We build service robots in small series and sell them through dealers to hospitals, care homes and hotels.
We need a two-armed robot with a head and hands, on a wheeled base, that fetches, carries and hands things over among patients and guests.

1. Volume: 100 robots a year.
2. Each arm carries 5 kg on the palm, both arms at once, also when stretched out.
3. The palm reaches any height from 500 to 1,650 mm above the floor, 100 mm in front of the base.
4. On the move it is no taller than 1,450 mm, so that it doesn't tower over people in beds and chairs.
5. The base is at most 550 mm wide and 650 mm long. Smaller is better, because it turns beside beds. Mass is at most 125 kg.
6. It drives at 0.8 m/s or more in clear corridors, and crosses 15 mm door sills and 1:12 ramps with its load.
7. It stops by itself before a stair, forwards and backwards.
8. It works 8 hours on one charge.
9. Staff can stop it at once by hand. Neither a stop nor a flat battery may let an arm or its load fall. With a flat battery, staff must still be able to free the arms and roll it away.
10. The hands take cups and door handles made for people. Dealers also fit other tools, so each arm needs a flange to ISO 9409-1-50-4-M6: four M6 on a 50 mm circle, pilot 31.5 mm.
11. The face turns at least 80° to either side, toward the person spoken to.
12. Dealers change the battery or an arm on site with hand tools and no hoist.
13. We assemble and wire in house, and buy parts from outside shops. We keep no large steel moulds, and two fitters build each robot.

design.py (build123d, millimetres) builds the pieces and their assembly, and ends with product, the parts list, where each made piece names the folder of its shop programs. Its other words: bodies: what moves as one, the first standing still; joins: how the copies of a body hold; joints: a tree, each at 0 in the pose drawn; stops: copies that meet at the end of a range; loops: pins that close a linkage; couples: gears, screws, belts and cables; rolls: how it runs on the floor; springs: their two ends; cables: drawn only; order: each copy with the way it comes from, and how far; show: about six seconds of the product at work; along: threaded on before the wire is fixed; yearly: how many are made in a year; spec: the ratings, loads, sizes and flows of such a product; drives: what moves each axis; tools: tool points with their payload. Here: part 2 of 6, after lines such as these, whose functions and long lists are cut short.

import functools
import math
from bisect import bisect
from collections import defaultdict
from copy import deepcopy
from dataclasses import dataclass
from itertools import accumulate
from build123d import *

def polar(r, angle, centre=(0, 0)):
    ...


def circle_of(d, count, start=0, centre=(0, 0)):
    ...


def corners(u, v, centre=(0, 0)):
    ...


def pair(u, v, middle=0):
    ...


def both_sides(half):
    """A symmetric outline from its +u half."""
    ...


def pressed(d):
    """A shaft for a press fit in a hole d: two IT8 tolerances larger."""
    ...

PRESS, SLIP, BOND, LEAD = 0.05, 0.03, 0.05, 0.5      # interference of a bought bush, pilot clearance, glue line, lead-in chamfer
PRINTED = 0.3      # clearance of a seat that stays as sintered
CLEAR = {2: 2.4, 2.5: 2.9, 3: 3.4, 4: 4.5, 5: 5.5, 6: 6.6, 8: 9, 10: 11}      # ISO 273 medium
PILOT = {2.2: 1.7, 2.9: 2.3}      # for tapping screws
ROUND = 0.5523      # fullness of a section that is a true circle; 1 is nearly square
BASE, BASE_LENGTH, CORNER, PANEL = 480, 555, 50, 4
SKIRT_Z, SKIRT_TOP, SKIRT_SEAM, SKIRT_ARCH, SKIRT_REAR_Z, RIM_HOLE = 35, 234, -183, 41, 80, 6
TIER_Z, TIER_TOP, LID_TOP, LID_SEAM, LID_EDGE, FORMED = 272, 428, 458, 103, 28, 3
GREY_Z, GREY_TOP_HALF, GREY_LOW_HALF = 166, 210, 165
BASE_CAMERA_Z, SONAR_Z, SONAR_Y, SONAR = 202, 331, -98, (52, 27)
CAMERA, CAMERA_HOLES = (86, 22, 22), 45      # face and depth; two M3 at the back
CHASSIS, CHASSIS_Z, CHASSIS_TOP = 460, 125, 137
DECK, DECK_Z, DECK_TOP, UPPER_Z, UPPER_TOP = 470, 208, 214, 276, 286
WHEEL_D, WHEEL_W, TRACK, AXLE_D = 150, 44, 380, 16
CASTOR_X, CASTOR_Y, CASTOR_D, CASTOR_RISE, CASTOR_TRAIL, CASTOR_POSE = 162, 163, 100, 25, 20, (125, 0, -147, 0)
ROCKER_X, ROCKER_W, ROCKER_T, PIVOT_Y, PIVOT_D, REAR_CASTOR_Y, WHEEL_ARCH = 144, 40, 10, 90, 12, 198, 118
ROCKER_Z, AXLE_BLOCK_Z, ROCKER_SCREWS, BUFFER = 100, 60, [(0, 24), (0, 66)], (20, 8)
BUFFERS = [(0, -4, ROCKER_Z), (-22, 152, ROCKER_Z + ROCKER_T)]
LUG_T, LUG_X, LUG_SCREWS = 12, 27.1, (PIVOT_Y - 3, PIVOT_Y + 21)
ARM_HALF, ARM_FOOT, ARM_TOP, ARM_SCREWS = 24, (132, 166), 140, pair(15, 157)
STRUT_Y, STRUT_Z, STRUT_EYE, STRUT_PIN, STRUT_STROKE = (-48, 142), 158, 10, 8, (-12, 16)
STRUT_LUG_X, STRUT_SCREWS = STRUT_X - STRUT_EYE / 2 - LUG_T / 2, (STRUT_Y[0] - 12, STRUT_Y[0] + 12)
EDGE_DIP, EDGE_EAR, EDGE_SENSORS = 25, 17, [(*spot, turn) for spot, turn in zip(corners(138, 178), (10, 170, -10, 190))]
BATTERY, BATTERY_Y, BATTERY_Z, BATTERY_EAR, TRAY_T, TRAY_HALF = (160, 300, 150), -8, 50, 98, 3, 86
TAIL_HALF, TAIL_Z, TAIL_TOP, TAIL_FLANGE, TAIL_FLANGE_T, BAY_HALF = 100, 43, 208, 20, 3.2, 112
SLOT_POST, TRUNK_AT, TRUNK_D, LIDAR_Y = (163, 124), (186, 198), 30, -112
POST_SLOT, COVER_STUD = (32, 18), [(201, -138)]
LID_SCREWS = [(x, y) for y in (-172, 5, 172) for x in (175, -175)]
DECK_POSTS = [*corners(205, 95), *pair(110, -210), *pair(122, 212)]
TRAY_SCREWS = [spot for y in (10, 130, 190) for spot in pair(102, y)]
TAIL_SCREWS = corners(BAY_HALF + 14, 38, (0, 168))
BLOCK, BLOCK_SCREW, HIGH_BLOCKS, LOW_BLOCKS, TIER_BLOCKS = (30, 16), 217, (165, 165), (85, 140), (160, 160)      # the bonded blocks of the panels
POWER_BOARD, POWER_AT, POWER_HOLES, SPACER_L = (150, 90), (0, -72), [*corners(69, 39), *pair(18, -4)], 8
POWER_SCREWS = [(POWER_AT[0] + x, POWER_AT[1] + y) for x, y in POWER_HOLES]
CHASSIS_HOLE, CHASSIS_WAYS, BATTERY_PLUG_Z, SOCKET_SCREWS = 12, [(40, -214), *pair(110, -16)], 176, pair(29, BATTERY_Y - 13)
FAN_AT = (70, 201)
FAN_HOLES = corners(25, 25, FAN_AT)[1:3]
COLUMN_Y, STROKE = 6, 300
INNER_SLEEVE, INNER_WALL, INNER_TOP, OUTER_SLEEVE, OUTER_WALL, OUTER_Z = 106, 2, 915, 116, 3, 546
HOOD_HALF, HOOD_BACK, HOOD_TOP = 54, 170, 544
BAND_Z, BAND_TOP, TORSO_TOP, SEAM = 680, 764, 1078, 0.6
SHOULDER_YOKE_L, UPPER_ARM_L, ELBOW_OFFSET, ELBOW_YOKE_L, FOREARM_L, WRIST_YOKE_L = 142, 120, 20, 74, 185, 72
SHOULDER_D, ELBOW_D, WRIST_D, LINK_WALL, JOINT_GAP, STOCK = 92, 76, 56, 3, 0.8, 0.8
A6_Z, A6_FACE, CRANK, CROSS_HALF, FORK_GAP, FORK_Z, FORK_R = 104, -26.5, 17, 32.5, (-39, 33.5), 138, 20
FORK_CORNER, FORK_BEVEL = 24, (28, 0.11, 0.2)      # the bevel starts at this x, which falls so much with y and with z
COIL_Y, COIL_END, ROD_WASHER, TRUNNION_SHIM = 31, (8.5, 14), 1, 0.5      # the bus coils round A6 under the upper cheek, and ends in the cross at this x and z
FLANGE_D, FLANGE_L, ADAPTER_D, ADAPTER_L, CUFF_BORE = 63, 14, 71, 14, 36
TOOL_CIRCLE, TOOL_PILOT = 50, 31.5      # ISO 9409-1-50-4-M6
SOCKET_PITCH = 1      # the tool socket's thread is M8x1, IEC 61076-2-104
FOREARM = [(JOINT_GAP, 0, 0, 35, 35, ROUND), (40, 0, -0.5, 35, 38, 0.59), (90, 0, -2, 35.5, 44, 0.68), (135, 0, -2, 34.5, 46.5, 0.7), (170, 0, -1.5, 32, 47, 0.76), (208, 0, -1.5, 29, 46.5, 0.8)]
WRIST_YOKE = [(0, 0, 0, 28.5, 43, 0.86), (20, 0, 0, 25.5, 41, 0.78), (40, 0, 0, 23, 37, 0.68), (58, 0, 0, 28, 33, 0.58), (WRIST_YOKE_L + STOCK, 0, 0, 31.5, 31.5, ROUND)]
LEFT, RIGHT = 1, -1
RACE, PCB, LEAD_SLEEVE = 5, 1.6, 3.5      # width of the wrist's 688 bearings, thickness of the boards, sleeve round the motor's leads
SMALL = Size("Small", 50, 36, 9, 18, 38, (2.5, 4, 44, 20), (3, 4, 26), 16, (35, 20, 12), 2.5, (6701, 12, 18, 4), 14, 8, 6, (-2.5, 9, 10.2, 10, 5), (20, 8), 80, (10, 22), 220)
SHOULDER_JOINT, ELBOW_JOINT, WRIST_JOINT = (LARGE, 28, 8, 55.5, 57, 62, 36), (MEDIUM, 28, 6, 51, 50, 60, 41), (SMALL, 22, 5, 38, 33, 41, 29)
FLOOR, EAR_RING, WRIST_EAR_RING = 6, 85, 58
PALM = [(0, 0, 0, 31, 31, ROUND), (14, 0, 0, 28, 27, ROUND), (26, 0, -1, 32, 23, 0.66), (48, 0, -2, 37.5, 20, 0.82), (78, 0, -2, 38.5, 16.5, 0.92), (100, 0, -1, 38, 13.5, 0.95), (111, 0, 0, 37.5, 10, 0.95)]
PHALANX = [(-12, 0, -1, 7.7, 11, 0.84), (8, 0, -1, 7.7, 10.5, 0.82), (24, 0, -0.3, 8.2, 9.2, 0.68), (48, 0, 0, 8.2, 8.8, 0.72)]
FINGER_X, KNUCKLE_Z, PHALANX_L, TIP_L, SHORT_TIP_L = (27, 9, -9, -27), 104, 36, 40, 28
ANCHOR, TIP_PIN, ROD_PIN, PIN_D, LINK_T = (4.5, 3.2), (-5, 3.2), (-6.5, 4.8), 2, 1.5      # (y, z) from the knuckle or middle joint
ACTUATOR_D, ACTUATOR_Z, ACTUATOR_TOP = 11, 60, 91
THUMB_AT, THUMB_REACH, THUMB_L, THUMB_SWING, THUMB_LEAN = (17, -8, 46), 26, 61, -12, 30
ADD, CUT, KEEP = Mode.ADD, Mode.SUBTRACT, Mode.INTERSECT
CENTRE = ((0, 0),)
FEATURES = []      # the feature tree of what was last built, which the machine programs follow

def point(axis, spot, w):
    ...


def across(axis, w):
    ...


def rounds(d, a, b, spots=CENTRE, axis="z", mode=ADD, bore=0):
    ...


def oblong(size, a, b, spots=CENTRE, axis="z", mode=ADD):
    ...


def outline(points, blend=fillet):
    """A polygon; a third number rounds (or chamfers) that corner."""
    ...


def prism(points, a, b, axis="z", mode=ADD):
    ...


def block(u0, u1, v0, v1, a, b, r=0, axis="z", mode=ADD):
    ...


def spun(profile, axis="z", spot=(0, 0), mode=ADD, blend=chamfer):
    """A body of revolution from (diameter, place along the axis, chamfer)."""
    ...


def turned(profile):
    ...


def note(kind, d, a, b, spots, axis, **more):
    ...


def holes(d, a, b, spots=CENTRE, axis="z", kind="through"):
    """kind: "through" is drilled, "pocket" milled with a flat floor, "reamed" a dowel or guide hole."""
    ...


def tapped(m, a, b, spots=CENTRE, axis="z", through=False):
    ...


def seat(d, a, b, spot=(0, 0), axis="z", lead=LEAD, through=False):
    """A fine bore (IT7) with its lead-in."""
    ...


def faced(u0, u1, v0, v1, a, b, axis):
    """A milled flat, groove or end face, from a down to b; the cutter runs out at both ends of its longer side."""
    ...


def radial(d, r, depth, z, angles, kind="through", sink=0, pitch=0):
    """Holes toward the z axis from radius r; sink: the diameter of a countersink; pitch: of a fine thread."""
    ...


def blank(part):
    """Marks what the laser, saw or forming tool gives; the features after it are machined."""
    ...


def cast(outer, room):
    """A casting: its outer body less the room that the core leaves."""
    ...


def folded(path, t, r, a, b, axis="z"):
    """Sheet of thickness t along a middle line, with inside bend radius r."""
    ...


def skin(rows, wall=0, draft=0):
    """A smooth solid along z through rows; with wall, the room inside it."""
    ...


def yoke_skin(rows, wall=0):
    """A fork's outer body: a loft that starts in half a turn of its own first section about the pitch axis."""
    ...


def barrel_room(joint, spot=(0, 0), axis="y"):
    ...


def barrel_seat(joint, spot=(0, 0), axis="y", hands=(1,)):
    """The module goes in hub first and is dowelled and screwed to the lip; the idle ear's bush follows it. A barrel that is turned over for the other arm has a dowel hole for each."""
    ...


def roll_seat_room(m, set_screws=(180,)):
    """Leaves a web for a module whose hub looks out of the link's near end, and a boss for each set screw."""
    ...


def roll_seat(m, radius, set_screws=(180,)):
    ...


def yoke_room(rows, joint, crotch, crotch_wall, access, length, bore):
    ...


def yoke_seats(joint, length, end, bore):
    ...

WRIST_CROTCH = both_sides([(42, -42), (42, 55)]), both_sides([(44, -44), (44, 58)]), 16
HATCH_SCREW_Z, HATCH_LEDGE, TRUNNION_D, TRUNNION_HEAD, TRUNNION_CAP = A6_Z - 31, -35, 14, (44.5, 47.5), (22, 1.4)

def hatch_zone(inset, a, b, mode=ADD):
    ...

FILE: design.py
def make_forearm():
    motor, wrist, web, flanks = (0, A6_Z), (0, FOREARM_L), A6_FACE - SMALL.flange_z, (0, 180)

    def taper(inset):
        prism([(60, -20), (60 - inset, 33), (0, FOREARM_L + 4 * (FORK_R - inset), FORK_R - inset), (inset - 60, 33), (-60, -20)], -60, 60, "y", KEEP)

    def bevels(deeper, mode):
        """Round the fork's mouth, on both flanks; they fade out toward the lower cheek."""
        (low, high), (x, lean_y, lean_z) = FORK_GAP, FORK_BEVEL
        for side in (1, -1):
            loft([Plane((side * (x + grow - deeper), 0, FORK_Z), x_dir=(-side * lean_y, 1, 0), z_dir=(1, side * lean_y, side * lean_z))
                  * outline([(low - grow, -grow, FORK_CORNER + grow), (high + grow, -grow, FORK_CORNER + grow), (high + grow, 75), (low - grow, 75)]) for grow in (-5, 16)], mode=mode)

    with BuildPart() as outer:
        add(skin(FOREARM))
        taper(0)
    with BuildPart() as room:
        add(skin([(-12, *FOREARM[0][1:]), *FOREARM], LINK_WALL))
        taper(LINK_WALL)
        block(-60, 60, FORK_Z - LINK_WALL, 300, -50, 50, 42, "x", CUT)
        rounds(200, FORK_Z + 12, 300, mode=CUT)
        bevels(1.4 * LINK_WALL, CUT)
        block(-50, 50, A6_Z - 29, FORK_Z, web - 4, web + 5, axis="y", mode=CUT)
        hatch_zone(-3, HATCH_LEDGE + 6, -60, CUT)
        hatch_zone(0, HATCH_LEDGE, -60)
        spun([(0, -60), (SMALL.d + 1, -60), (SMALL.d + 1, web - 4.8), (SMALL.d - 2 * STOCK, web - 2.2), (SMALL.d - 2 * STOCK, web - STOCK), (0, web - STOCK)], "y", motor)      # with a cast lead-in
        rounds(SMALL.body + 1, -30, web + 8, [motor], "y")
        block(*FORK_GAP, FORK_Z, FOREARM_L + 50, -48, 48, FORK_CORNER, "x")
        bevels(0, ADD)
        block(-24, 24, FORK_GAP[0] + 0.4, -31, A6_Z + 5, FORK_Z + 26, 3)
        block(-7, 7, COIL_Y - 4.5, COIL_Y + 3.5, FORK_Z - 8, FORK_Z + 26, 3)
        roll_seat_room(SMALL, flanks)
    with BuildPart() as arm:
        cast(outer.part, room.part)
        roll_seat(SMALL, FOREARM[0][3], flanks)
        seat(SMALL.d, web - 4, web, motor, "y", lead=0)
        tapped(SMALL.mount[0], web, web + 5, [(u, A6_Z + v) for u, v in SMALL.mount_holes], "y", through=True)
        holes(SMALL.mount[0], web, web + 5, [(0, A6_Z + SMALL.mount_pin[1])], "y", "reamed")
        tapped(3, HATCH_LEDGE, HATCH_LEDGE + 6, [(0, HATCH_SCREW_Z)], "y", through=True)
        for side, head, inner in zip((1, -1), TRUNNION_HEAD, FORK_GAP[::-1]):
            holes(TRUNNION_CAP[0] + 0.4, side * 50, side * head, [wrist], "y", "pocket")
            seat(TRUNNION_D, side * head, inner - side * 0.5, wrist, "y", through=True)
    return arm.part


def make_forearm_hatch():
    with BuildPart() as hatch:
        add(skin(FOREARM))
        hatch_zone(0.3, HATCH_LEDGE, -60, KEEP)
        with BuildPart(mode=CUT):
            add(skin(FOREARM, 1.6))
            prism(both_sides([(24, A6_Z - 24, 23), (24, A6_Z + 30)]), -30, -60, "y", KEEP)
        holes(CLEAR[3], -50, HATCH_LEDGE, [(0, HATCH_SCREW_Z)], "y")
        holes(6.2, -50, HATCH_LEDGE - 5, [(0, HATCH_SCREW_Z)], "y", "pocket")
    return hatch.part


def make_wrist_cross():
    half = WRIST_JOINT[1]
    with BuildPart() as outer:
        rounds(WRIST_D, -half, half, axis="x")
        rounds(22, -CROSS_HALF - STOCK, CROSS_HALF + STOCK, axis="y")
        block(-half, half, -7, 7, -CROSS_HALF - STOCK, 0, 2, "y")
    with BuildPart() as room:
        barrel_room(WRIST_JOINT, axis="x")
        for z in (COIL_END[1], -COIL_END[1]):
            block(-COIL_END[0] - 4.5, 4.5 - COIL_END[0], z - 3.5, z + 3.5, 10, 40, 3, "y")
    with BuildPart() as cross:
        cast(outer.part, room.part)
        barrel_seat(WRIST_JOINT, axis="x", hands=(LEFT, RIGHT))
        for side in (1, -1):
            holes(48, side * (CROSS_HALF + STOCK + 0.5), side * CROSS_HALF, axis="y", kind="pocket")
            seat(15.99, side * CROSS_HALF, side * (CROSS_HALF - RACE), axis="y", lead=0.3)      # bearing 688, N7
            holes(13, side * (CROSS_HALF - RACE), side * (CROSS_HALF - RACE - 0.6), axis="y", kind="pocket")
        tapped(5, -CROSS_HALF, 6.8 - CROSS_HALF, [(CRANK, 0)], "y")
        tapped(5, -CROSS_HALF, 7.2 - CROSS_HALF, [(-CRANK, 0)], "y", through=True)
    return cross.part


FLANGE_SCREWS, FLANGE_PINS, FLANGE_PILOT, TOOL_SCREWS = circle_of(42, 4, 24), pair(21, 0), 24, circle_of(TOOL_CIRCLE, 4, 45)


def make_wrist_yoke():
    cap_y, ear = WRIST_JOINT[3], WRIST_JOINT[6]
    with BuildPart() as outer:
        add(yoke_skin(WRIST_YOKE))
        rounds(200, cap_y, 90, axis="y", mode=CUT)
        rounds(WRIST_EAR_RING, -ear - 1, -WRIST_JOINT[1], axis="y")      # 3.4 of wall round the idle ear's bore
        spun([(0, -ear), (WRIST_EAR_RING + 1, -ear), (WRIST_EAR_RING + 35, -ear - 17), (0, -ear - 17)], "y", mode=CUT)
    with BuildPart() as room:
        yoke_room(WRIST_YOKE, WRIST_JOINT, *WRIST_CROTCH, WRIST_YOKE_L, FLANGE_PILOT)
    with BuildPart() as yoke:
        cast(outer.part, room.part)
        yoke_seats(WRIST_JOINT, WRIST_YOKE_L, (0, 0), FLANGE_PILOT)
        tapped(3, WRIST_YOKE_L, WRIST_YOKE_L - FLOOR, FLANGE_SCREWS, through=True)
        holes(3, WRIST_YOKE_L, WRIST_YOKE_L - FLOOR, FLANGE_PINS, kind="reamed")
    return yoke.part


def hooks(bore, root, catch):
    """Three snap hooks that reach down a bore and catch 0.6 behind it, on a 45 degree ramp that lets go."""
    outside, barb, width, tip = bore - 0.2, bore + 1.2, round(bore / 5), catch - 2.3
    inside = outside - 2 * max(1, round(-catch / 11, 1))
    for angle in range(90, 360, 120):
        side = Plane.XZ.rotated((0, 0, angle)) * outline([(bore / 4, root), (bore, root), (bore, tip - 1), (bore / 4, tip - 1)])
        with BuildPart() as hook:
            spun([(inside, root), (outside, root), (outside, catch + 0.05), (barb, catch - 0.65), (barb, catch - 0.9), (outside - 0.3, tip), (inside, tip)])
            extrude(side, width / 2, both=True, mode=KEEP)
        add(hook.part)


def make_ear_cap(joint, button=0):
    """Closes the driven ear; z = 0 lies on its seat."""
    _, _, _, _, bore, d, _ = joint
    with BuildPart() as cap:
        spun([(0, 2), (bore - 18, 2), (bore - 4, 0.3), (bore - 0.2, 0.3), (bore - 0.2, 0), (d, 0), (d, 0.9), (d - 18, 3.6, 12), (0, 3.6)], blend=fillet)
        hooks(bore, 1.2, -5)
        if button:
            holes(button + 0.2, 4, 3, kind="pocket")
            holes(4, 3, 1)
    return cap.part


def make_dome_cap(joint, d, height):
    """Closes the idle ear over the board; z = 0 lies on the bush."""
    m, half, *_, ear = joint
    with BuildPart() as cap:
        spun([(0, 0), (d, 0), (d - 5, height, height - 2), (0, height)], blend=fillet)
        spun([(0, 0), (m.d - 2.2, 0), (m.d - 4, height - 1.6, 10 if m is SMALL else 8), (0, height - 1.6)], mode=CUT, blend=fillet)
        rounds(0.5 * d, height - 0.4, height + 1, mode=CUT, bore=0.5 * d - 1.6)
        hooks(m.d - 2, 5, half - 8 - ear - 0.3)
    return cap.part


def make_ear_bush(joint):
    """PTFE-coated plain bearing of the idle ear, pressed into the barrel and growing with it when warm"""
    m, half, *_, ear = joint
    with BuildPart() as bush:
        turned([(m.d - 2, half - 8), (pressed(m.d + 1), half - 8, 0.3), (pressed(m.d + 1), ear + 0.3, 0.3), (m.d - 2, ear + 0.3, LEAD)])
    return bush.part


def make_trunnion(head, inner, shim):
    """Pressed into the forearm only: its journal slides into the 688 bearing, so that no press force passes through the balls."""
    journal, shoulder, top = 8 - 0.02, CROSS_HALF + shim, head + TRUNNION_CAP[1]
    with BuildPart() as pin:
        turned([(0, CROSS_HALF - RACE), (journal, CROSS_HALF - RACE, LEAD), (journal, shoulder), (10, shoulder), (10, inner), (pressed(TRUNNION_D), inner, LEAD), (pressed(TRUNNION_D), head),
                (TRUNNION_CAP[0], head), (TRUNNION_CAP[0], top, 0.4), (0, top)])
        tapped(5, top, top - 8)      # for a puller
    return pin.part


def make_wrist_crank():
    top = CROSS_HALF + A6_FACE
    with BuildPart() as crank:
        turned([(SMALL.pilot, 0, LEAD), (46, 0, LEAD), (46, top, LEAD), (SMALL.pilot, top)])
        holes(6, top, top - 3.2, SMALL.output_holes, kind="pocket")
        holes(CLEAR[3], top - 3.2, 0, SMALL.output_holes)
        tapped(5, top, 0, pair(CRANK, 0), through=True)
        holes(SMALL.output[0], top, 0, [SMALL.output_pin], kind="reamed")
    return crank.part


def make_wrist_rod():
    eyes = [(0, 0), (FOREARM_L - A6_Z, 0)]
    with BuildPart() as rod:
        rounds(11.2, 0, 3, eyes)
        block(0, eyes[1][0], -3, 3, 0, 3)
        fillet(rod.edges().filter_by(Axis.Z).filter_by(lambda e: abs(abs(e.center().Y) - 3) < 0.01), 3)
        blank(rod)
        holes(8, 3, 0, eyes, kind="reamed")
    return rod.part


def make_tool_flange():
    with BuildPart() as flange:
        turned([(18, -3), (FLANGE_PILOT - SLIP, -3, LEAD), (FLANGE_PILOT - SLIP, 0), (FLANGE_D, 0, 1.5), (FLANGE_D, FLANGE_L, LEAD), (TOOL_PILOT, FLANGE_L, LEAD), (TOOL_PILOT, 2), (18, 2, 1)])
        holes(6, FLANGE_L, 7, FLANGE_SCREWS, kind="pocket")
        holes(CLEAR[3], 7, 0, FLANGE_SCREWS)
        holes(2.98, FLANGE_L, 0, FLANGE_PINS[1:], kind="reamed")
        tapped(6, FLANGE_L, 0, TOOL_SCREWS, through=True)
        holes(6, FLANGE_L, 0, [(TOOL_CIRCLE / 2, 0)], kind="reamed")
        radial(8, FLANGE_D / 2, 19, FLANGE_L / 2, [90], "tapped", pitch=SOCKET_PITCH)
    return flange.part


CUFF_SCREWS = (30, 150, 270)


def make_wrist_adapter():
    with BuildPart() as adapter:
        turned([(20, -2.5), (TOOL_PILOT - SLIP, -2.5, LEAD), (TOOL_PILOT - SLIP, 0), (ADAPTER_D, 0, 1), (ADAPTER_D, 8, 1), (ADAPTER_D - 3, 8), (ADAPTER_D - 3, ADAPTER_L, 1), (CUFF_BORE - PRINTED, ADAPTER_L),
                (CUFF_BORE - PRINTED, ADAPTER_L + 9.5, 1), (20, ADAPTER_L + 9.5)])
        holes(10.5, ADAPTER_L, 7, TOOL_SCREWS, kind="pocket")
        holes(CLEAR[6], 7, 0, TOOL_SCREWS)
        holes(5.97, ADAPTER_L, 0, pair(TOOL_CIRCLE / 2, 0), kind="reamed")
        radial(3, CUFF_BORE / 2, 8.5, ADAPTER_L + 5, CUFF_SCREWS, "tapped")
    return adapter.part


def make_tool_socket():
    """M8 panel socket with the hand's plug on it; z = 0 is the flange's rim."""
    with BuildPart() as socket:
        spun([(3.2, -8), (8, -8), (8, 0), (11, 0), (11, 4), (9, 4), (9, 6), (10.5, 6), (10.5, 12, 1), (5.2, 12), (5.2, 2), (3.2, 2)])
    return socket.part


# ================================================================ hand
SLOT, TONGUE, ROOT_R, MIDDLE_R, CHEEK = LINK_T + 2 * PRINTED, 7.4, 10.6, 8.6, 2.2
AXLE_L, SWING_SCREW = 75, (-10, -26)      # the last is y and z from the thumb's root
SWING_ENDS, SWING_HUB, SWING_FLATS, SWING_PIN = (-11.5, 8.5), 8, 3.2, 3      # the thumb base along its axis; across the flats of its hub and of the shaft; its second pivot
THUMB_PIN, THUMB_FORK, FLEX_TILT, FLEX_DRAWN = 4, 5.9, 10, 5      # the thumb's actuator leans toward the thumb's axis, and stands so far drawn in
HAND_BOARD_Y, HAND_SCREWS = 6.5, [(0, 28), (0, 72)]
ACTUATOR_PIN = (ROD_PIN[0], ACTUATOR_Z + 3)
THUMB_SEAT = Pos(THUMB_REACH, 0, 0) * Rot(0, 90 - THUMB_LEAN, 180)
# Where the actuator lies in the thumb: its rod points back past the pivot, and its cross pin runs in a slot of the thumb base.
FLEX_SEAT = Rot(0, FLEX_TILT, 0) * Pos(ROD_PIN[0], 0, KNUCKLE_Z + ROD_PIN[1] - FLEX_DRAWN) * Rot(180, 0, 90)


def make_palm(side):
    x, y, z = THUMB_AT
    boss, (rim, top) = z + SWING_ENDS[1] + PRINTED, (v + 2.5 for v in ANCHOR)
    cheek = [(-0.6, -12, 0), (12, -12, 0), (10.4, -3.5, 3), (rim, 0.3, 0), (rim, top, 2.45), (1.4, top, 2.45), (1.4, -2, 0)]
    with BuildPart() as palm:
        add(skin(PALM))
        spun([(0, 0), (CUFF_BORE + 1.2, 0), (CUFF_BORE, 0.6), (CUFF_BORE, 10), (0, 10)], mode=CUT)
        radial(CLEAR[3], 32, 15, 5, CUFF_SCREWS)
        radial(6.2, 32, 8, 5, CUFF_SCREWS)
        for finger in FINGER_X:
            block(finger - 8, finger + 8, -30, 30, KNUCKLE_Z - ROOT_R - 0.6, 120, mode=CUT)
            for way in (1, -1):      # two cheeks carry the axle right beside the link
                prism([(u, KNUCKLE_Z + v, r) for u, v, r in cheek], finger + way * SLOT / 2, finger + way * (SLOT / 2 + CHEEK), "x")
        holes(ACTUATOR_D + PRINTED, KNUCKLE_Z, ACTUATOR_Z, [(finger, ROD_PIN[0]) for finger in FINGER_X], kind="pocket")
        block(x - 8.5, 60, -40, 4.5, z - 12, z + 12, 6, mode=CUT)
        rounds(11, boss, z + 12, [(x, y)])
        holes(CLEAR[2], -30, y, [(x, z + SWING_SCREW[1])], "y")
        holes(4.2, -30, y + SWING_SCREW[0], [(x, z + SWING_SCREW[1])], "y", "pocket")
        block(-17, 17, 22, 78, HAND_BOARD_Y, 40, 5, "y", CUT)
        block(-29, 29, -3, 3, 66, 69, mode=CUT)      # wire ways
        block(-14, 5, 34, 68, -6, 8, 2, "y", CUT)
        block(0, x, -4.5, 4, 32, 36, mode=CUT)
        block(0, x, 0, 4, z - 2, z + 2, mode=CUT)
        holes(5.2, 32, 8, [(0, 17)], "y", "pocket")
        block(-3, 3, 8, 16, 16, 24, mode=CUT)
        holes(PILOT[2.2], HAND_BOARD_Y, -2, HAND_SCREWS, "y")
        holes(PIN_D + PRINTED, 40, -40, [(0, KNUCKLE_Z), (ANCHOR[0], KNUCKLE_Z + ANCHOR[1]), ACTUATOR_PIN], "x")
        if side == LEFT:
            mirror(palm.part, Plane.YZ, mode=Mode.REPLACE)
        blank(palm)
        holes(12.1, 0, z - 11, [(-side * x, y)])      # the servo's bore and the thumb's second pivot are drilled in line
        holes(SWING_PIN + 0.05, boss, z + 12.5, [(-side * x, y)])
        spun([(0, z + 12.5), (SWING_PIN, z + 12.5), (0, z + 13.7)], spot=(-side * x, y), mode=CUT)
    return palm.part


def make_hand_cover():
    with BuildPart() as room:
        add(skin(PALM, 1.6))
        rounds(7, HAND_BOARD_Y + PCB, 40, HAND_SCREWS, "y", CUT)
    with BuildPart() as cover:
        add(skin(PALM))
        block(-16.7, 16.7, 22.3, 77.7, HAND_BOARD_Y + 1, 40, 4.7, "y", KEEP)
        add(room.part, mode=CUT)
        holes(2.5, 30, 0, HAND_SCREWS, "y")
        holes(4.6, 30, 12, HAND_SCREWS, "y", "pocket")
    return cover.part


def make_hand_controller():
    with BuildPart() as board:
        block(-15, 15, 24, 76, HAND_BOARD_Y, HAND_BOARD_Y + PCB, 4, "y")
        block(-12, 12, 35, 65, HAND_BOARD_Y, HAND_BOARD_Y + 4, axis="y")
        holes(2.5, 12, 0, HAND_SCREWS, "y")
    return board.part


def make_phalanx():
    reach, room = math.hypot(*ROD_PIN), SLOT / 2 + CHEEK + PRINTED
    with BuildPart() as finger:
        add(skin(PHALANX))
        prism([(-ROOT_R, -ROOT_R, ROOT_R - 0.1), (ROOT_R, -ROOT_R, ROOT_R - 0.1), (ROOT_R, PHALANX_L - 10), (MIDDLE_R, PHALANX_L - 1), (MIDDLE_R, PHALANX_L + MIDDLE_R, MIDDLE_R - 0.1),
               (-MIDDLE_R, PHALANX_L + MIDDLE_R, MIDDLE_R - 0.1), (-MIDDLE_R, PHALANX_L - 1), (-ROOT_R, PHALANX_L - 10)], -10, 10, "x", KEEP)
        block(-TONGUE / 2 - 0.25, TONGUE / 2 + 0.25, -12, 12, PHALANX_L - MIDDLE_R - 0.5, 60, mode=CUT)
        prism([(-12, -12), (8.4, -12), (8.4, 3), (5, 30), (-7.75, 30), (-7.75, 11), (-12, 11)], -SLOT / 2, SLOT / 2, "x", CUT)
        prism([(-12, -12), (12, -12), (12, 0), (8.4, 0), (8.4, 3), (8, 6.1), (1, 6.1), (1, 1.6), (-1.6, 1.6), (-12, -1.5)], -room, room, "x", CUT)      # for the palm's cheeks
        with BuildSketch(Plane.YZ):
            with BuildLine(mode=Mode.PRIVATE) as swing:
                CenterArc((0, 0), math.hypot(*ANCHOR), -42, 82)
            SlotArc(swing.line.edge(), PIN_D + 0.6)
            with Locations(Vector(ROD_PIN) * (10 / reach)):
                SlotCenterToCenter(7.6, PIN_D + 0.2, rotation=math.degrees(math.atan2(ROD_PIN[1], ROD_PIN[0])))
        extrude(amount=10, both=True, mode=CUT)
        holes(PIN_D + 0.2, 10, -10, [(0, 0), (TIP_PIN[0], PHALANX_L + TIP_PIN[1])], "x")
        holes(PIN_D - 0.05, 10, -10, [(0, PHALANX_L)], "x")
    return finger.part


def fingertip(length, x, y, a, b):
    return [(length - 9, x, y * 0.7, a, b, 0.6), (length - 4, x, y * 0.9, a * 0.85, b * 0.82, 0.58), (length - 1, x, y, a * 0.52, b * 0.48, ROUND), (length, x, y, a * 0.2, b * 0.18, ROUND)]


def make_finger_tip(length):
    clear = MIDDLE_R + 0.5
    with BuildPart() as tip:
        add(skin([(-10, 0, 0, 8.2, 8.4, 0.74), (6, 0, 0, 8.2, 8.4, 0.7), *fingertip(length, 0, -0.12 * length, 7.8, 7.6)]))
        prism([(-MIDDLE_R, -MIDDLE_R, MIDDLE_R - 0.1), (MIDDLE_R, -MIDDLE_R, MIDDLE_R - 0.1), (MIDDLE_R, 60), (-20, 60), (-20, 2), (-MIDDLE_R, 1)], -10, 10, "x", KEEP)
        for side in (1, -1):
            rounds(2 * clear, side * TONGUE / 2, side * 10, axis="x", mode=CUT)
            prism([polar(clear + 0.2, 115), (-22, 0), (-22, -15), (22, -15), (22, 2), (0, 2)], side * TONGUE / 2, side * 10, "x", CUT)
        prism([(-12, -12), (2, -12), (2, -3), (-1.8, -1.5), (-1.8, 7), (-12, 7)], -SLOT / 2, SLOT / 2, "x", CUT)
        holes(PIN_D + 0.2, 10, -10, axis="x")
        holes(PIN_D - 0.05, 10, -10, [TIP_PIN], "x")
    return tip.part


def make_finger_link():
    eyes = [ANCHOR, (TIP_PIN[0], PHALANX_L + TIP_PIN[1])]
    with BuildPart() as link:
        with BuildSketch(Plane.YZ):
            SlotCenterPoint((Vector(eyes[0]) + Vector(eyes[1])) / 2, eyes[1], 2.6)
            with Locations(*eyes):
                Circle(2.6)
                Circle(PIN_D / 2 + 0.1, mode=CUT)
        extrude(amount=LINK_T / 2, both=True)
        blank(link)
    return link.part


def make_finger_axle():
    """Its barbed end grips the palm's outer web; it is driven out from the other end."""
    with BuildPart() as axle:
        spun([(0, 0), (PIN_D, 0, 0.6), (PIN_D, AXLE_L - 2.6), (PIN_D + PRINTED + 0.1, AXLE_L - 2.2), (PIN_D + PRINTED + 0.1, AXLE_L), (0, AXLE_L)])
    return axle.part


def make_actuator_case():
    with BuildPart() as case:
        rounds(ACTUATOR_D, ACTUATOR_Z, ACTUATOR_TOP)
        spun([(0, 76 - 2 * ROD_PIN[1] - 0.1), (6.1, 76 - 2 * ROD_PIN[1] - 0.1), (6.1, 79), (4.1, 79), (4.1, ACTUATOR_TOP), (0, ACTUATOR_TOP)], mode=CUT)
        holes(PIN_D + 0.02, 6, -6, [(0, ACTUATOR_PIN[1])], "x")
    return case.part


def make_actuator_rod():
    eye = KNUCKLE_Z + ROD_PIN[1]
    with BuildPart() as rod:
        spun([(0, 76), (6, 76), (6, 79), (4, 79), (4, 93), (0, 93)])
        prism(both_sides([(1.7, 92), (1.7, eye + 1.7, 1.6)]), -LINK_T / 2, LINK_T / 2, "x")
        rounds(PIN_D, -5, 5, [(0, eye)], "x")
    return rod.part


def make_thumb_base():
    (low, top), eye, slot = SWING_ENDS, (THUMB_REACH, 0), THUMB_LEAN + FLEX_TILT - 90
    half = THUMB_FORK - PRINTED
    with BuildPart() as base:
        spun([(0, low), (15, low, 1), (15, top, 2), (0, top)], blend=fillet)
        block(-5.5, 5.5, -top, top, 0, THUMB_REACH, 3, "x")
        rounds(19, -half, half, [eye], "y")
        for side in (1, -1):
            block(7, THUMB_REACH, -1, 1, side * 4.2, side * 6, axis="y", mode=CUT)      # wire way
            rounds(22, side * 4.2, side * 6, [eye], "y", CUT)
        rounds(7, -half, half, [eye], "y")
        holes(THUMB_PIN + 0.2, 6, -6, [eye], "y")
        prism([polar(r, slot + angle, eye) for r, angle in ((14, -60), (4.2, -30), (4.2, 30), (14, 102), (24, 20))], -SLOT / 2, SLOT / 2, "y", CUT)
        with BuildSketch(Plane.XZ):
            with Locations(polar(10, slot, eye)):
                SlotCenterToCenter(7.6, PIN_D + 0.2, rotation=slot)
        extrude(amount=6, both=True, mode=CUT)
        with BuildSketch():
            RegularPolygon((SWING_HUB + 0.2) / 2, 6, major_radius=False)
        extrude(amount=low, mode=CUT)
        holes(SWING_PIN + PRINTED, top, 0)
    return base.part


def make_swing_hub():
    """Takes the shaft's flats in steel; its hexagon presses the thumb base with 7 MPa at peak torque."""
    with BuildPart() as hub:
        with BuildSketch():
            RegularPolygon(SWING_HUB / 2, 6, major_radius=False)
        extrude(amount=SWING_ENDS[0])
        with BuildSketch():
            Circle((4 + BOND) / 2)
            Rectangle(SWING_FLATS + BOND, 5, mode=KEEP)
        extrude(amount=SWING_ENDS[0], mode=CUT)
    return hub.part


def make_thumb():
    anchor = (FLEX_SEAT * Pos(0, 0, ACTUATOR_PIN[1])).position
    with BuildPart() as thumb:
        add(skin([(-11, 0, 0, 4, 8, 0.7), (-7, 0, 0, 8.5, 10.5, 0.74), (2, 0, 0, 11.5, 12, 0.74), (24, 0, 0, 11.5, 12, 0.62), (38, 0, 0, 10, 10.5, 0.6), *fingertip(THUMB_L, 0, 0, 8.4, 8.6)]))
        rounds(20, -THUMB_FORK, THUMB_FORK, axis="y", mode=CUT)
        prism([(0, 8), (20, 22), (20, -15), (-20, -15), (-20, 12), (-4, 12)], -THUMB_FORK, THUMB_FORK, "y", CUT)
        slanted_hole(ACTUATOR_D + PRINTED, ACTUATOR_Z, KNUCKLE_Z, FLEX_SEAT)
        holes(THUMB_PIN - 0.05, 12, -12, axis="y")
        holes(PIN_D - 0.05, 12, -12, [(anchor.X, anchor.Z)], "y")
    return thumb.part

def make_swing_servo():
    with BuildPart() as case:
        rounds(12, -35, -12)
        spun([(0, -18), (8.1, -18), (8.1, -14), (4.1, -14), (4.1, -12), (0, -12)], mode=CUT)
        tapped(2, -6, -1, [(0, SWING_SCREW[1])], "y")
    return case.part


def make_swing_shaft():
    with BuildPart() as shaft:
        spun([(0, -17.95), (8, -17.95), (8, -14.05), (4, -14.05), (4, 0, 0.3), (0, 0)])
        for side in (1, -1):
            block(side * SWING_FLATS / 2, side * 3, -3, 3, SWING_ENDS[0], 0, mode=CUT)
    return shaft.part


# ================================================================ base frame
HALF = BASE / 2
FOOT_POSTS = [*pair(66, -56), *pair(66, 150)]
# Bought boxes with a screw ear at each end: length, width, height, grams, place and turn.
LOWER_UNITS = {"Wheel drive": ("two-axis hub motor servo drive 48 V 2 x 15 A with brake and valve outputs, and quick-stop, direction-block and release inputs, CAN", (140, 70, 32), 450, [(0, -165, 0)]),
               "Contactor": ("DC contactor 48 V 100 A, coil 24 V 2 W, with mirror contact", (44, 44, 50), 260, [(124, -92, 0), (-124, -141, 0), (-124, -92, 0)]),
               "Fuse holder": ("two-way blade fuse holder 58 V 40 A with return terminals", (44, 22, 30), 40, [(98, 180, 90), (-98, 180, 90)]),
               "Brake chopper": ("shunt regulator 48 V with braking resistor 5 ohm", (90, 40, 22), 280, [(-193, -165, 90)])}
UPPER_UNITS = {"Computer": ("embedded GPU computer 12 V 60 W with heat sink and fan", (170, 110, 65), 1700, [(0, -148, 0)]),
               "Converter 24 V": ("DC-DC converter 48 V to 24 V 10 A, fused", (110, 60, 35), 480, [(120, -45, 90)]),
               "Converter 12 V": ("DC-DC converter 48 V to 12 V 12 A and 5 V 3 A, fused", (110, 60, 35), 480, [(-120, -45, -90)]),
               "Lift drive": ("servo drive 48 V 15 A with dynamic brake, two brake outputs, and limit, quick-stop, pressure-strip and release inputs, CAN", (90, 60, 35), 320, [(120, 85, 90)]),
               "Fuse block": ("three-way blade fuse block 58 V with return bar, fuses 15 A and 2 x 20 A", (70, 40, 35), 110, [(190, 75, 90)]),
               "Safety relay": ("configurable two-channel safety relay 24 V 2 W with manual reset, sensor inputs, instant and timed outputs", (90, 45, 60), 220, [(-120, 85, -90)]),
               "Release battery": ("NiMH standby pack 24 V 1.2 Ah for the brakes, with step-up trickle charger, thermistor and 3 A fuse", (100, 40, 55), 560, [(-192, 80, 90)]),
               "Network switch": ("Ethernet switch with wireless module 12 V 6 W", (100, 50, 28), 260, [(-80, 200, 180)]),
               "Inertial sensor": ("inertial sensor 5 V 0.3 W, USB", (36, 30, 14), 40, [(0, 10, 0)])}


def unit_screws(units):
    return [spot for _, size, _, places in units.values() for x, y, turn in places for spot in circle_of(size[0] + 12, 2, turn, (x, y))]


def block_places(along, rear=False):
    """Where the panels' blocks are screwed down, and how each is turned."""
    x, y = along
    places = [(u, -BLOCK_SCREW, 0) for u in (x, -x)] + [(side * BLOCK_SCREW, v, 90 * side) for side in (LEFT, RIGHT) for v in (y, -y)]
    return places + [(u, BLOCK_SCREW, 180) for u in (x, -x) if rear]


def make_unit(length, width, height):
    with BuildPart() as unit:
        block(-length / 2, length / 2, -width / 2, width / 2, 0, height, 3)
        block(-length / 2 - 12, length / 2 + 12, -10, 10, 0, 3, 3)
        block(-length / 2 + 5, length / 2 - 5, -5, 5, height, height + 4)      # keyed sockets
        holes(CLEAR[4], 3, 0, pair(length / 2 + 6, 0))
    return unit.part


def make_fuse_holder(length, width, height):
    """Its two blade fuses pull out rearward, once the tail cover is off."""
    with BuildPart() as holder:
        add(make_unit(length, width, height))
        for y in (7.5, -7.5):
            block(y - 2.5, y + 2.5, height - 22, height - 3, length / 2, length / 2 + 8, 1, "x")
    return holder.part


def make_chassis_plate():
    edge, well, bay = CHASSIS / 2, TRACK / 2 - WHEEL_W / 2 - 4, BATTERY[0] / 2 + 3
    inner, outer, front, wing = CASTOR_X - ARM_HALF - 6, CASTOR_X + ARM_HALF + 6, ARM_FOOT[0] - 9, LOW_BLOCKS[1] + 20      # the rear castors rise through the plate
    with BuildPart() as plate:
        prism(both_sides([(edge, -edge, 40), (edge, -70, 4), (well, -70, 8), (well, 70, 8), (edge, 70, 4), (edge, wing, 8), (outer, wing, 4), (outer, front, 4), (inner, front, 4), (inner, edge, 8),
                          (bay, edge, 3), (bay, BATTERY_Y - 6, 6)]), CHASSIS_Z, CHASSIS_TOP)
        blank(plate)
        holes(CHASSIS_HOLE, CHASSIS_TOP, CHASSIS_Z, CHASSIS_WAYS)
        for d, spots in ((6, [spot for x in (ROCKER_X, -ROCKER_X) for y in LUG_SCREWS for spot in pair(LUG_X, y, x)]),
                         (6, [spot for y in STRUT_SCREWS for spot in pair(STRUT_LUG_X, y)]), (8, DECK_POSTS), (10, pair(CASTOR_X, -CASTOR_Y))):
            holes(CLEAR[d], CHASSIS_TOP, CHASSIS_Z, spots)
        for m, spots in ((3, POWER_SCREWS), (6, TRAY_SCREWS), (4, [*unit_screws(LOWER_UNITS), *(p[:2] for p in block_places(LOW_BLOCKS)), *pair(12, -216), *SOCKET_SCREWS])):
            tapped(m, CHASSIS_TOP, CHASSIS_Z, spots, through=True)
        tapped(5, edge, edge - 11, pair(BATTERY_EAR, (CHASSIS_Z + CHASSIS_TOP) / 2), "y")
    return plate.part


def make_battery_tray():
    floor, flange = BATTERY_Z - TRAY_T / 2, CHASSIS_Z - TRAY_T / 2
    with BuildPart() as tray:
        folded(both_sides([(110, flange), (TRAY_HALF, flange), (TRAY_HALF, floor)]), TRAY_T, TRAY_T, BATTERY_Y - 2, 228, "y")
        holes(CLEAR[6], CHASSIS_Z, CHASSIS_Z - TRAY_T, TRAY_SCREWS)
        block(-35, 35, 204, 216, BATTERY_Z - TRAY_T, BATTERY_Z, 4, mode=CUT)
        blank(tray)
    return tray.part


def make_battery():
    """104 cells of size 21700, 13 in series, stand in two layers."""
    width, length, height = BATTERY
    with BuildPart() as pack:
        block(-width / 2, width / 2, BATTERY_Z, BATTERY_Z + height, BATTERY_Y, BATTERY_Y + length, 6, "y")
        block(-BATTERY_EAR - 8, BATTERY_EAR + 8, CHASSIS_Z - 3, CHASSIS_TOP + 3, CHASSIS / 2, CHASSIS / 2 + 3, 3, "y")
        block(-45, 45, 150, 190, BATTERY_Y + length, BATTERY_Y + length + 6, 12, "y")      # pull ring, folded
        block(-38, 38, 157, 183, BATTERY_Y + length, BATTERY_Y + length + 6, 6, "y", CUT)
        block(-18, 18, BATTERY_PLUG_Z - 8, BATTERY_PLUG_Z + 8, BATTERY_Y - 8, BATTERY_Y, 2, "y")      # plug
        holes(CLEAR[5], CHASSIS / 2 + 3, CHASSIS / 2, pair(BATTERY_EAR, (CHASSIS_Z + CHASSIS_TOP) / 2), "y")
    return pack.part


def make_battery_socket():
    """The pack plugs into it as it slides home."""
    back, z = BATTERY_Y - 18, BATTERY_PLUG_Z
    with BuildPart() as socket:
        block(-35, 35, back, back + 10, CHASSIS_TOP, CHASSIS_TOP + 4, 2)
        block(-22, 22, back, back + 9, CHASSIS_TOP, z)
        block(-22, 22, z - 12, z + 12, back, BATTERY_Y - 1, 3, "y")
        block(-19, 19, z - 9, z + 9, back + 9, BATTERY_Y, 2, "y", CUT)
        holes(CLEAR[4], CHASSIS_TOP + 4, CHASSIS_TOP, SOCKET_SCREWS)
    return socket.part


def make_post(d, length, m):
    with BuildPart() as post:
        turned([(0, 0), (d, 0, LEAD), (d, length, LEAD), (0, length)])
        tapped(m, length, length - 2 * m - 2)
        tapped(m, 0, 2 * m + 2)
    return post.part


def make_trunk_post():
    length = UPPER_Z - DECK_TOP
    with BuildPart() as post:
        turned([(20, -4, 0.8), (23.6, -4, LEAD), (23.6, 0), (TRUNK_D, 0, 0.3), (TRUNK_D, length, 0.3), (23.6, length), (23.6, length + 4, LEAD), (20, length + 4, 0.8)])
    return post.part


LIDAR_SCREWS = corners(33, 20, (0, LIDAR_Y))[:2] + [(-33, LIDAR_Y)]


def make_lidar_deck():
    edge = DECK / 2
    with BuildPart() as deck:
        prism(both_sides([(56, -204, 5), (56, -edge, 3), (edge, -edge, CORNER - 5), (edge, edge, CORNER - 5)]), DECK_Z, DECK_TOP)
        holes(24, DECK_TOP, DECK_Z, [TRUNK_AT, (0, LIDAR_Y)])
        holes(CLEAR[8], DECK_TOP, DECK_Z, [*DECK_POSTS, *corners(*SLOT_POST)])
        blank(deck)
        tapped(4, DECK_TOP, DECK_Z, [*LIDAR_SCREWS, *COVER_STUD, *(p[:2] for p in block_places(HIGH_BLOCKS))], through=True)
    return deck.part


def make_upper_deck():
    edge = DECK / 2
    with BuildPart() as deck:
        block(-edge, edge, -edge, edge, UPPER_Z, UPPER_TOP, CORNER - 5)
        holes(24, UPPER_TOP, UPPER_Z, [TRUNK_AT])
        holes(54, UPPER_TOP, UPPER_Z, [FAN_AT])
        blank(deck)
        holes(CLEAR[8], UPPER_TOP, UPPER_Z, [*corners(*SLOT_POST), *((x, y + COLUMN_Y) for x, y in FOOT_POSTS)])
        holes(CLEAR[4], UPPER_TOP, UPPER_Z, LID_SCREWS)
        holes(10, UPPER_TOP, UPPER_Z, [place[:2] for place in EDGE_SENSORS])
        tapped(3, UPPER_Z, UPPER_TOP, [spot for x, y, turn in EDGE_SENSORS for spot in circle_of(2 * EDGE_EAR, 2, turn, (x, y))], through=True)
        tapped(4, UPPER_TOP, UPPER_Z, [*unit_screws(UPPER_UNITS), *FAN_HOLES, *(p[:2] for p in block_places(TIER_BLOCKS, True))], through=True)
    return deck.part


def make_axle_block():
    half, z = ROCKER_W / 2, WHEEL_D / 2
    with BuildPart() as holder:
        block(-half, half, -20, PIVOT_Y + 15, AXLE_BLOCK_Z, ROCKER_Z)
        blank(holder)
        holes(AXLE_D, half, -half, [(0, z)], "x", "reamed")
        holes(PIVOT_D + 2, half, -half, [(PIVOT_Y, z)], "x", "reamed")
        holes(CLEAR[8], AXLE_BLOCK_Z, ROCKER_Z, ROCKER_SCREWS)
        tapped(8, AXLE_BLOCK_Z, z - AXLE_D / 2 + 2, pair(10, 0), through=True)
    return holder.part


def make_rocker_plate():
    """About its middle plane: turned over, it serves the right side."""
    half, t, castor, (front, end) = ROCKER_W / 2, ROCKER_T / 2, CASTOR_X - ROCKER_X, ARM_FOOT
    wing = BUFFERS[1][0] - BUFFER[0] / 2 - 1
    with BuildPart() as plate:
        prism([(-half, 12, 5), (half, 12, 5), (half, front - 6, 5), (castor + ARM_HALF, front - 2, 3), (castor + ARM_HALF, end, 3), (wing, end, 8), (wing, front + 6, 8), (-half, front - 6, 8)], -t, t)
        blank(plate)
        tapped(8, t, -t, [*ROCKER_SCREWS, *((castor + x, y) for x, y in ARM_SCREWS)], through=True)
    return plate.part


def make_castor_arm():
    """It stands on the rocker plate and reaches back over the castor; its horn takes the strut."""
    (front, heel), end, foot, pad, top = ARM_FOOT, REAR_CASTOR_Y + 20, ROCKER_Z + ROCKER_T, CASTOR_D + CASTOR_RISE, STRUT_Z + 10
    with BuildPart() as arm:
        block(-ARM_HALF, ARM_HALF, front, end, foot, top)
        blank(arm)
        tapped(6, LUG_T / 2, -LUG_T / 2, [(STRUT_Y[1], STRUT_Z)], "x", through=True)
        faced(-ARM_HALF - 12, ARM_HALF + 12, heel, end + 2, foot, pad, "z")
        holes(CLEAR[8], foot, ARM_TOP, ARM_SCREWS)
        holes(CLEAR[10], pad, ARM_TOP, [(0, REAR_CASTOR_Y)])
        faced(-ARM_HALF - 12, ARM_HALF + 12, STRUT_Y[1] + 10, end + 2, top, ARM_TOP, "z")
        for side in (1, -1):
            faced(side * LUG_T / 2, side * (ARM_HALF + 2), front - 2, heel, top, ARM_TOP, "z")
    return arm.part


def make_strut_lug():
    y = STRUT_Y[0]
    with BuildPart() as lug:
        prism([(y - 20, CHASSIS_TOP), (y + 20, CHASSIS_TOP), (y + 20, STRUT_Z + 10, 10), (y - 20, STRUT_Z + 10, 10)], -LUG_T / 2, LUG_T / 2, "x")
        blank(lug)
        tapped(6, LUG_T / 2, -LUG_T / 2, [(y, STRUT_Z)], "x", through=True)
        tapped(6, CHASSIS_TOP, CHASSIS_TOP + 15, [(0, v) for v in STRUT_SCREWS])
    return lug.part


STRUT_BARREL, PISTON = 140, (95, 105)


def make_strut_cylinder():
    """Along y from its eye. The valve on its side shuts the oil in, on both faces of the piston, when its coil is off."""
    w = STRUT_EYE / 2 - 0.1
    with BuildPart() as cylinder:
        block(-8, 24, -8, 8, -w, w, 7.5, "x")
        spun([(0, 22), (22, 22, 2), (22, STRUT_BARREL, 2), (0, STRUT_BARREL)], "y")
        rounds(20, 0, -36, [(58, 0)], "x")
        rounds(18.1, PISTON[0] + STRUT_STROKE[0], PISTON[1] + STRUT_STROKE[1], axis="y", mode=CUT)
        holes(8.1, STRUT_BARREL, PISTON[1], axis="y")
        holes(STRUT_PIN, w, -w, axis="x")
    return cylinder.part


def make_strut_rod():
    w, eye = STRUT_EYE / 2 - 0.1, STRUT_Y[1] - STRUT_Y[0]
    with BuildPart() as rod:
        rounds(18, *PISTON, axis="y")
        rounds(8, PISTON[1], eye - 10, axis="y")
        block(eye - 18, eye + 8, -8, 8, -w, w, 7.5, "x")
        holes(STRUT_PIN, w, -w, [(eye, 0)], "x")
    return rod.part


def make_strut_screw():
    top = STRUT_EYE + 5.5
    with BuildPart() as screw:
        spun([(0, -11), (6, -11, 0.6), (6, 0), (STRUT_PIN - 0.05, 0), (STRUT_PIN - 0.05, STRUT_EYE), (13, STRUT_EYE), (13, top, LEAD), (0, top)])
        note("thread", 6, 0, -11, CENTRE, "z")
        with BuildSketch(Plane.XY.offset(top)):
            RegularPolygon(2, 6, major_radius=False)
        extrude(amount=-3.3, mode=CUT)
    return screw.part


def make_rocker_lug():
    front, low = PIVOT_Y - 11, WHEEL_D / 2 - 12
    with BuildPart() as lug:
        prism([(front, low, 10), (PIVOT_Y + 10, low, 10), (LUG_SCREWS[1] + 10, CHASSIS_Z - 18, 10), (LUG_SCREWS[1] + 10, CHASSIS_Z), (front, CHASSIS_Z)], -LUG_T / 2, LUG_T / 2, "x")
        blank(lug)
        holes(PIVOT_D, LUG_T / 2, -LUG_T / 2, [(PIVOT_Y, WHEEL_D / 2)], "x", "reamed")
        tapped(6, CHASSIS_Z, CHASSIS_Z - 15, [(0, y) for y in LUG_SCREWS])
    return lug.part


def make_rocker_bush():
    with BuildPart() as bush:
        spun([(PIVOT_D, -15), (PIVOT_D + 2 + PRESS, -15, 0.3), (PIVOT_D + 2 + PRESS, 0), (20, 0), (20, 1), (PIVOT_D, 1)])
    return bush.part


def make_rocker_pin():
    length = 2 * LUG_X + LUG_T
    with BuildPart() as pin:
        turned([(0, 0), (PIVOT_D - 0.05, 0, LEAD), (PIVOT_D - 0.05, -length), (19, -length, 0.3), (19, -length - 4, LEAD), (0, -length - 4)])
        tapped(6, 0, -10)
    return pin.part


def make_hub_stator():
    """Along x, about the wheel's middle; the axle has a flat for its set screws."""
    inner = ROCKER_X - ROCKER_W / 2 - TRACK / 2
    with BuildPart() as stator:
        spun([(0, inner), (AXLE_D - SLIP, inner, LEAD), (AXLE_D - SLIP, inner + ROCKER_W), (25, inner + ROCKER_W), (25, -14), (104, -14), (104, 14), (0, 14)], "x")
        block(inner, inner + ROCKER_W - 2, -8, 8, -10, 1 - AXLE_D / 2, mode=CUT)
    return stator.part


def make_hub_wheel():
    w = WHEEL_W / 2
    with BuildPart() as wheel:
        spun([(25.1, -w), (WHEEL_D, -w, 10), (WHEEL_D, w, 10), (116, w), (112, w - 2), (0, w - 2), (0, 14.1), (105, 14.1), (105, -14.1), (25.1, -14.1)], "x", blend=fillet)
    return wheel.part


def make_castor_mount(d):
    top = d + CASTOR_RISE
    with BuildPart() as mount:
        spun([(0, top), (56, top, 1), (56, top - 5), (20, top - 5), (20, top - 13.2), (28, top - 13.2), (28, top - 16), (0, top - 16)])
        tapped(10, top, top - 16, through=True)
    return mount.part


def make_castor_fork(d):
    crown, axle = d + CASTOR_RISE - 13.1, (CASTOR_TRAIL, d / 2)
    with BuildPart() as fork:
        rounds(56, crown, crown + 8, bore=20.1)
        for side in (1, -1):
            prism([(-21, crown), (CASTOR_TRAIL - 9, axle[1] - 10, 8), (CASTOR_TRAIL + 11, axle[1] - 10, 8), (21, crown)], side * 14.5, side * 17, "x")
            rounds(16, side * 11.2, side * 14.5, [axle], "x")
        rounds(10, -17, 17, [axle], "x")
    return fork.part


def make_castor_wheel(d):
    rim = d - 20
    with BuildPart() as wheel:
        spun([(10.1, -11), (26, -11), (30, -7), (rim - 12, -7), (rim - 8, -11), (rim, -11), (rim, 11), (rim - 8, 11), (rim - 12, 7), (30, 7), (26, 11), (10.1, 11)], "x")
    return wheel.part


def make_castor_tyre(d):
    with BuildPart() as tyre:
        spun([(d - 20, -11), (d, -11, 7), (d, 11, 7), (d - 20, 11)], "x", blend=fillet)
    return tyre.part


def make_sensor_bracket():
    with BuildPart() as bracket:
        folded([(-226, CHASSIS_Z - 2), (-195, CHASSIS_Z - 2), (-195, 28)], 4, 4, -20, 20, "x")
        blank(bracket)
        holes(CLEAR[4], CHASSIS_Z, CHASSIS_Z - 4, pair(12, -216))
        holes(CLEAR[3], -193, -197, pair(12, 36), "y")
    return bracket.part


def make_floor_sensor():
    with BuildPart() as sensor:
        block(-20, 20, -234, -197, 26, 46, 4)
        rounds(12, 26, 27, pair(9, -218), mode=CUT)
        tapped(3, -197, -204, pair(12, 36), "y")
    return sensor.part


def make_edge_sensor():
    """It hangs under z = 0, and looks along -y and down."""
    with BuildPart() as sensor:
        prism([(-14, 0), (14, 0), (14, -11, 2), (11 * math.tan(math.radians(EDGE_DIP)) - 14, -11)], -12, 12, "x")
        block(-EDGE_EAR - 5, EDGE_EAR + 5, -5, 5, -2.5, 0, 3)
        holes(CLEAR[3], -2.5, 0, pair(EDGE_EAR, 0))
        for x in (5, -5):
            slanted_hole(7, 1, -1, Pos(x, -14, 0) * Rot(90 + EDGE_DIP, 0, 0) * Pos(0, -7, 0))
    return sensor.part


def make_lidar():
    with BuildPart() as lidar:
        block(-38, 38, -28, 28, 0, 3, 5)
        block(-27, 27, -27, 27, 0, 24, 9)
        spun([(0, 24), (54, 24), (54, 54, 2), (0, 54)])
        holes(CLEAR[4], 3, 0, [(x, y - LIDAR_Y) for x, y in LIDAR_SCREWS])
    return lidar.part


def make_fan():
    with BuildPart() as fan:
        block(-30, 30, -30, 30, 0, 15, 4)
        rounds(57, 0, 15, mode=CUT, bore=26)
        with BuildSketch(Plane.XY.offset(2)):
            with PolarLocations(20.5, 7):
                Rectangle(19, 4, rotation=25)
        extrude(amount=10)
        holes(CLEAR[4], 15, 0, corners(25, 25))
    return fan.part


def make_fan_guard():
    with BuildPart() as guard:
        with BuildSketch():
            for turn in (45, -45):
                Rectangle(70, 2, rotation=turn)
        extrude(amount=2)
        for d in (18, 32, 46, 58):
            rounds(d, 0, 2, bore=d - 3)
        rounds(9, 0, 2, corners(25, 25))
        holes(CLEAR[4], 2, 0, corners(25, 25))
    return guard.part


def make_power_board():
    with BuildPart() as board:
        block(-POWER_BOARD[0] / 2, POWER_BOARD[0] / 2, -POWER_BOARD[1] / 2, POWER_BOARD[1] / 2, 0, PCB)
        holes(3.2, PCB, 0, POWER_HOLES)
    return board.part


# ================================================================ base covers
MID = HALF - PANEL / 2
STOP_AT, START_AT, MAIN_AT = (0, 385), (-70, 385), (-125, 385)
RELEASE_AT, FREEWHEEL_AT = [(15, 328), (-20, 328), (110, 328)], (145, 328)      # for the left arm, the right arm and the lift; for the wheels


def panel(path, a, b):
    folded(path, PANEL, CORNER - PANEL, a, b)


def make_front_skirt():
    with BuildPart() as skirt:
        panel(both_sides([(MID, SKIRT_SEAM - SEAM), (MID, -MID)]), SKIRT_Z, SKIRT_TOP)
        prism(both_sides([(184, SKIRT_Z), (150, SKIRT_ARCH, 60)]), -HALF, PANEL - HALF, "y", CUT)
        oblong((CAMERA[0] + 1, CAMERA[1] + 1), -HALF, PANEL - HALF, [(0, BASE_CAMERA_Z)], "y", CUT)
        blank(skirt)
    return skirt.part


def make_grey_panel():
    face = HALF + 0.5
    with BuildPart() as sheet:
        folded(both_sides([(face, 55 - HALF), (face, -face)]), 1, CORNER, GREY_Z - 5, SKIRT_TOP)
        prism(both_sides([(GREY_TOP_HALF + 3, SKIRT_TOP + 5), (GREY_LOW_HALF, GREY_Z, 55)]), -HALF - 2, -200, "y", KEEP)
        oblong((CAMERA[0] + 1, CAMERA[1] + 1), -HALF - 1, -HALF, [(0, BASE_CAMERA_Z)], "y", CUT)
        blank(sheet)
    return sheet.part


def make_side_skirt(side):
    bend = (HALF - CORNER, HALF - CORNER)
    with BuildPart() as skirt:
        panel([(side * MID, SKIRT_SEAM), (side * MID, MID), (side * BAY_HALF, MID)], SKIRT_Z, SKIRT_TOP)
        prism([(100, SKIRT_Z - 1), (186, SKIRT_Z + 3, 34), (HALF - CORNER - 1, SKIRT_REAR_Z - 8), (250, SKIRT_REAR_Z - 8), (250, SKIRT_Z - 1)], -250, 250, "x", CUT)
        prism([(side * x, y) for x, y in (bend, polar(90, 26, bend), (BAY_HALF - 5, 260), (BAY_HALF - 5, bend[1]))], SKIRT_Z, WHEEL_ARCH, mode=CUT)      # for the rear castor
        holes(4, HALF, HALF - PANEL, [p for p in TAIL_SCREWS if p[0] * side > 0], "y")
        blank(skirt)
    return skirt.part


def make_panel_block():
    width, height = BLOCK
    face = BLOCK_SCREW + PANEL - HALF
    with BuildPart() as lug:
        loft([Plane.XY.offset(z) * outline(both_sides([(width / 2 - d, face + d, 0.6), (width / 2 - d, face + 3 - d, 1), (1.3 - d, face + 3 - d, 1), (1.3 - d, d - 4.8, 0.6), (4.8 - d, d - 4.8, 2.6), (4.8 - d, 4.8 - d, 4)]))
              for z, d in ((0, 0), (height, 0.01 * height))])
        spun([(0, 0), (CLEAR[4], 0), (CLEAR[4] + 0.02 * height, height), (0, height)], mode=CUT)
    return lug.part


def make_skirt_rim(front):
    edge, t = HALF - PANEL - 0.1, PANEL / 2
    with BuildPart() as rim:
        block(-edge, edge, -edge, edge, -t, t, CORNER - PANEL)
        block(10 - edge, edge - 10, 10 - edge, edge - 10, -t, t, CORNER - PANEL - 10, mode=CUT)
        block(*((-HALF, HALF, -HALF, SKIRT_SEAM - SEAM) if front else (BAY_HALF, HALF, SKIRT_SEAM, HALF)), -t, t, mode=KEEP)
        holes(4, t, -t, pair(edge - 5, SKIRT_SEAM - SEAM - RIM_HOLE) if front else [(edge - 5, SKIRT_SEAM + RIM_HOLE)])
        blank(rim)
    return rim.part


def make_deck_cover():
    edge, z = HALF - PANEL - 11.5, SKIRT_TOP - PANEL
    with BuildPart() as cover:
        block(-edge, edge, -edge, edge, z, z + 3, CORNER - PANEL - 11)
        block(2 - BAY_HALF, BAY_HALF - 2, 0, HALF - 1, z, z + 3, 3)
        oblong(POST_SLOT, z, z + 3, corners(SLOT_POST[0] - (POST_SLOT[0] - POST_SLOT[1]) / 2, SLOT_POST[1]), mode=CUT)
        holes(TRUNK_D + 1, z + 3, z, [TRUNK_AT])
        holes(CLEAR[4], z + 3, z, [*COVER_STUD, *(p[:2] for p in block_places(HIGH_BLOCKS))])
        block(-28.5, 28.5, LIDAR_Y - 28.5, LIDAR_Y + 28.5, z, z + 3, 10, mode=CUT)
        oblong((52, 16), z, z + 3, [(146, -188)], mode=CUT)
        blank(cover)
    return cover.part


def make_tier_shell():
    window = (SONAR[0] - 4, SONAR[1] - 4)
    with BuildPart() as shell:
        panel(both_sides([(MID, -SKIRT_SEAM), (MID, -MID)]), TIER_Z, TIER_TOP - SEAM / 2)
        oblong(window, -HALF, PANEL - HALF, [(0, SONAR_Z)], "y", CUT)
        oblong(window, -HALF, HALF, [(SONAR_Y, SONAR_Z)], "x", CUT)
        blank(shell)
    return shell.part


def make_tier_back():
    with BuildPart() as shell:
        panel(both_sides([(-MID, SEAM - SKIRT_SEAM), (-MID, MID)]), TIER_Z, TIER_TOP - SEAM / 2)
        holes(22.3, HALF, HALF - PANEL, [STOP_AT, START_AT, MAIN_AT, *RELEASE_AT, FREEWHEEL_AT], "y")      # IEC 60947-5-1
        oblong((5, 50), HALF - PANEL, HALF, [(55 + 14 * k, 380) for k in range(8)], "y", CUT)
        blank(shell)
    return shell.part


def lid_skin(wall=0, skirt=0):
    """The lid's outside, or with wall its inside, carried on downward by skirt."""
    with BuildPart() as body:
        with BuildSketch(Plane.XY.offset(TIER_TOP - skirt)):
            grow = skirt * math.tan(math.radians(4)) - wall
            RectangleRounded(BASE + 2 * grow, BASE + 2 * grow, CORNER + grow)
        extrude(amount=LID_TOP - TIER_TOP + skirt - wall, taper=4)
        fillet(body.edges().group_by(Axis.Z)[-1], LID_EDGE - wall)
    return body.part


HOOD_SCREWS = pair(44, 135)


def window(points, a, b, axis="z"):
    """An opening that the router cuts."""
    FEATURES.append(dict(kind="window", face=across(axis, a) * outline(points).face(), way=point(axis, (0, 0), math.copysign(1, b - a)), depth=abs(b - a)))
    prism(points, a, b, axis, CUT)


def make_lid(front):
    gap, top = INNER_SLEEVE / 2 + 1.5, LID_TOP - FORMED
    with BuildPart() as lid:
        add(lid_skin())
        add(lid_skin(FORMED, 2), mode=CUT)
        block(-250, 250, *((-250, LID_SEAM - SEAM) if front else (LID_SEAM, 250)), 400, 500, mode=KEEP)
        blank(lid)
        holes(CLEAR[4], LID_TOP, top, [p for p in LID_SCREWS if (p[1] < LID_SEAM) == front])
        if front:
            window(both_sides([(gap, COLUMN_Y - gap, 4), (gap, LID_SEAM + 10, 4)]), LID_TOP, top)
        else:
            window(both_sides([(36, LID_SEAM - 10, 4), (36, HOOD_BACK, 4)]), LID_TOP, top)
            holes(CLEAR[3], LID_TOP, top, [(x, y + COLUMN_Y) for x, y in HOOD_SCREWS])
    return lid.part
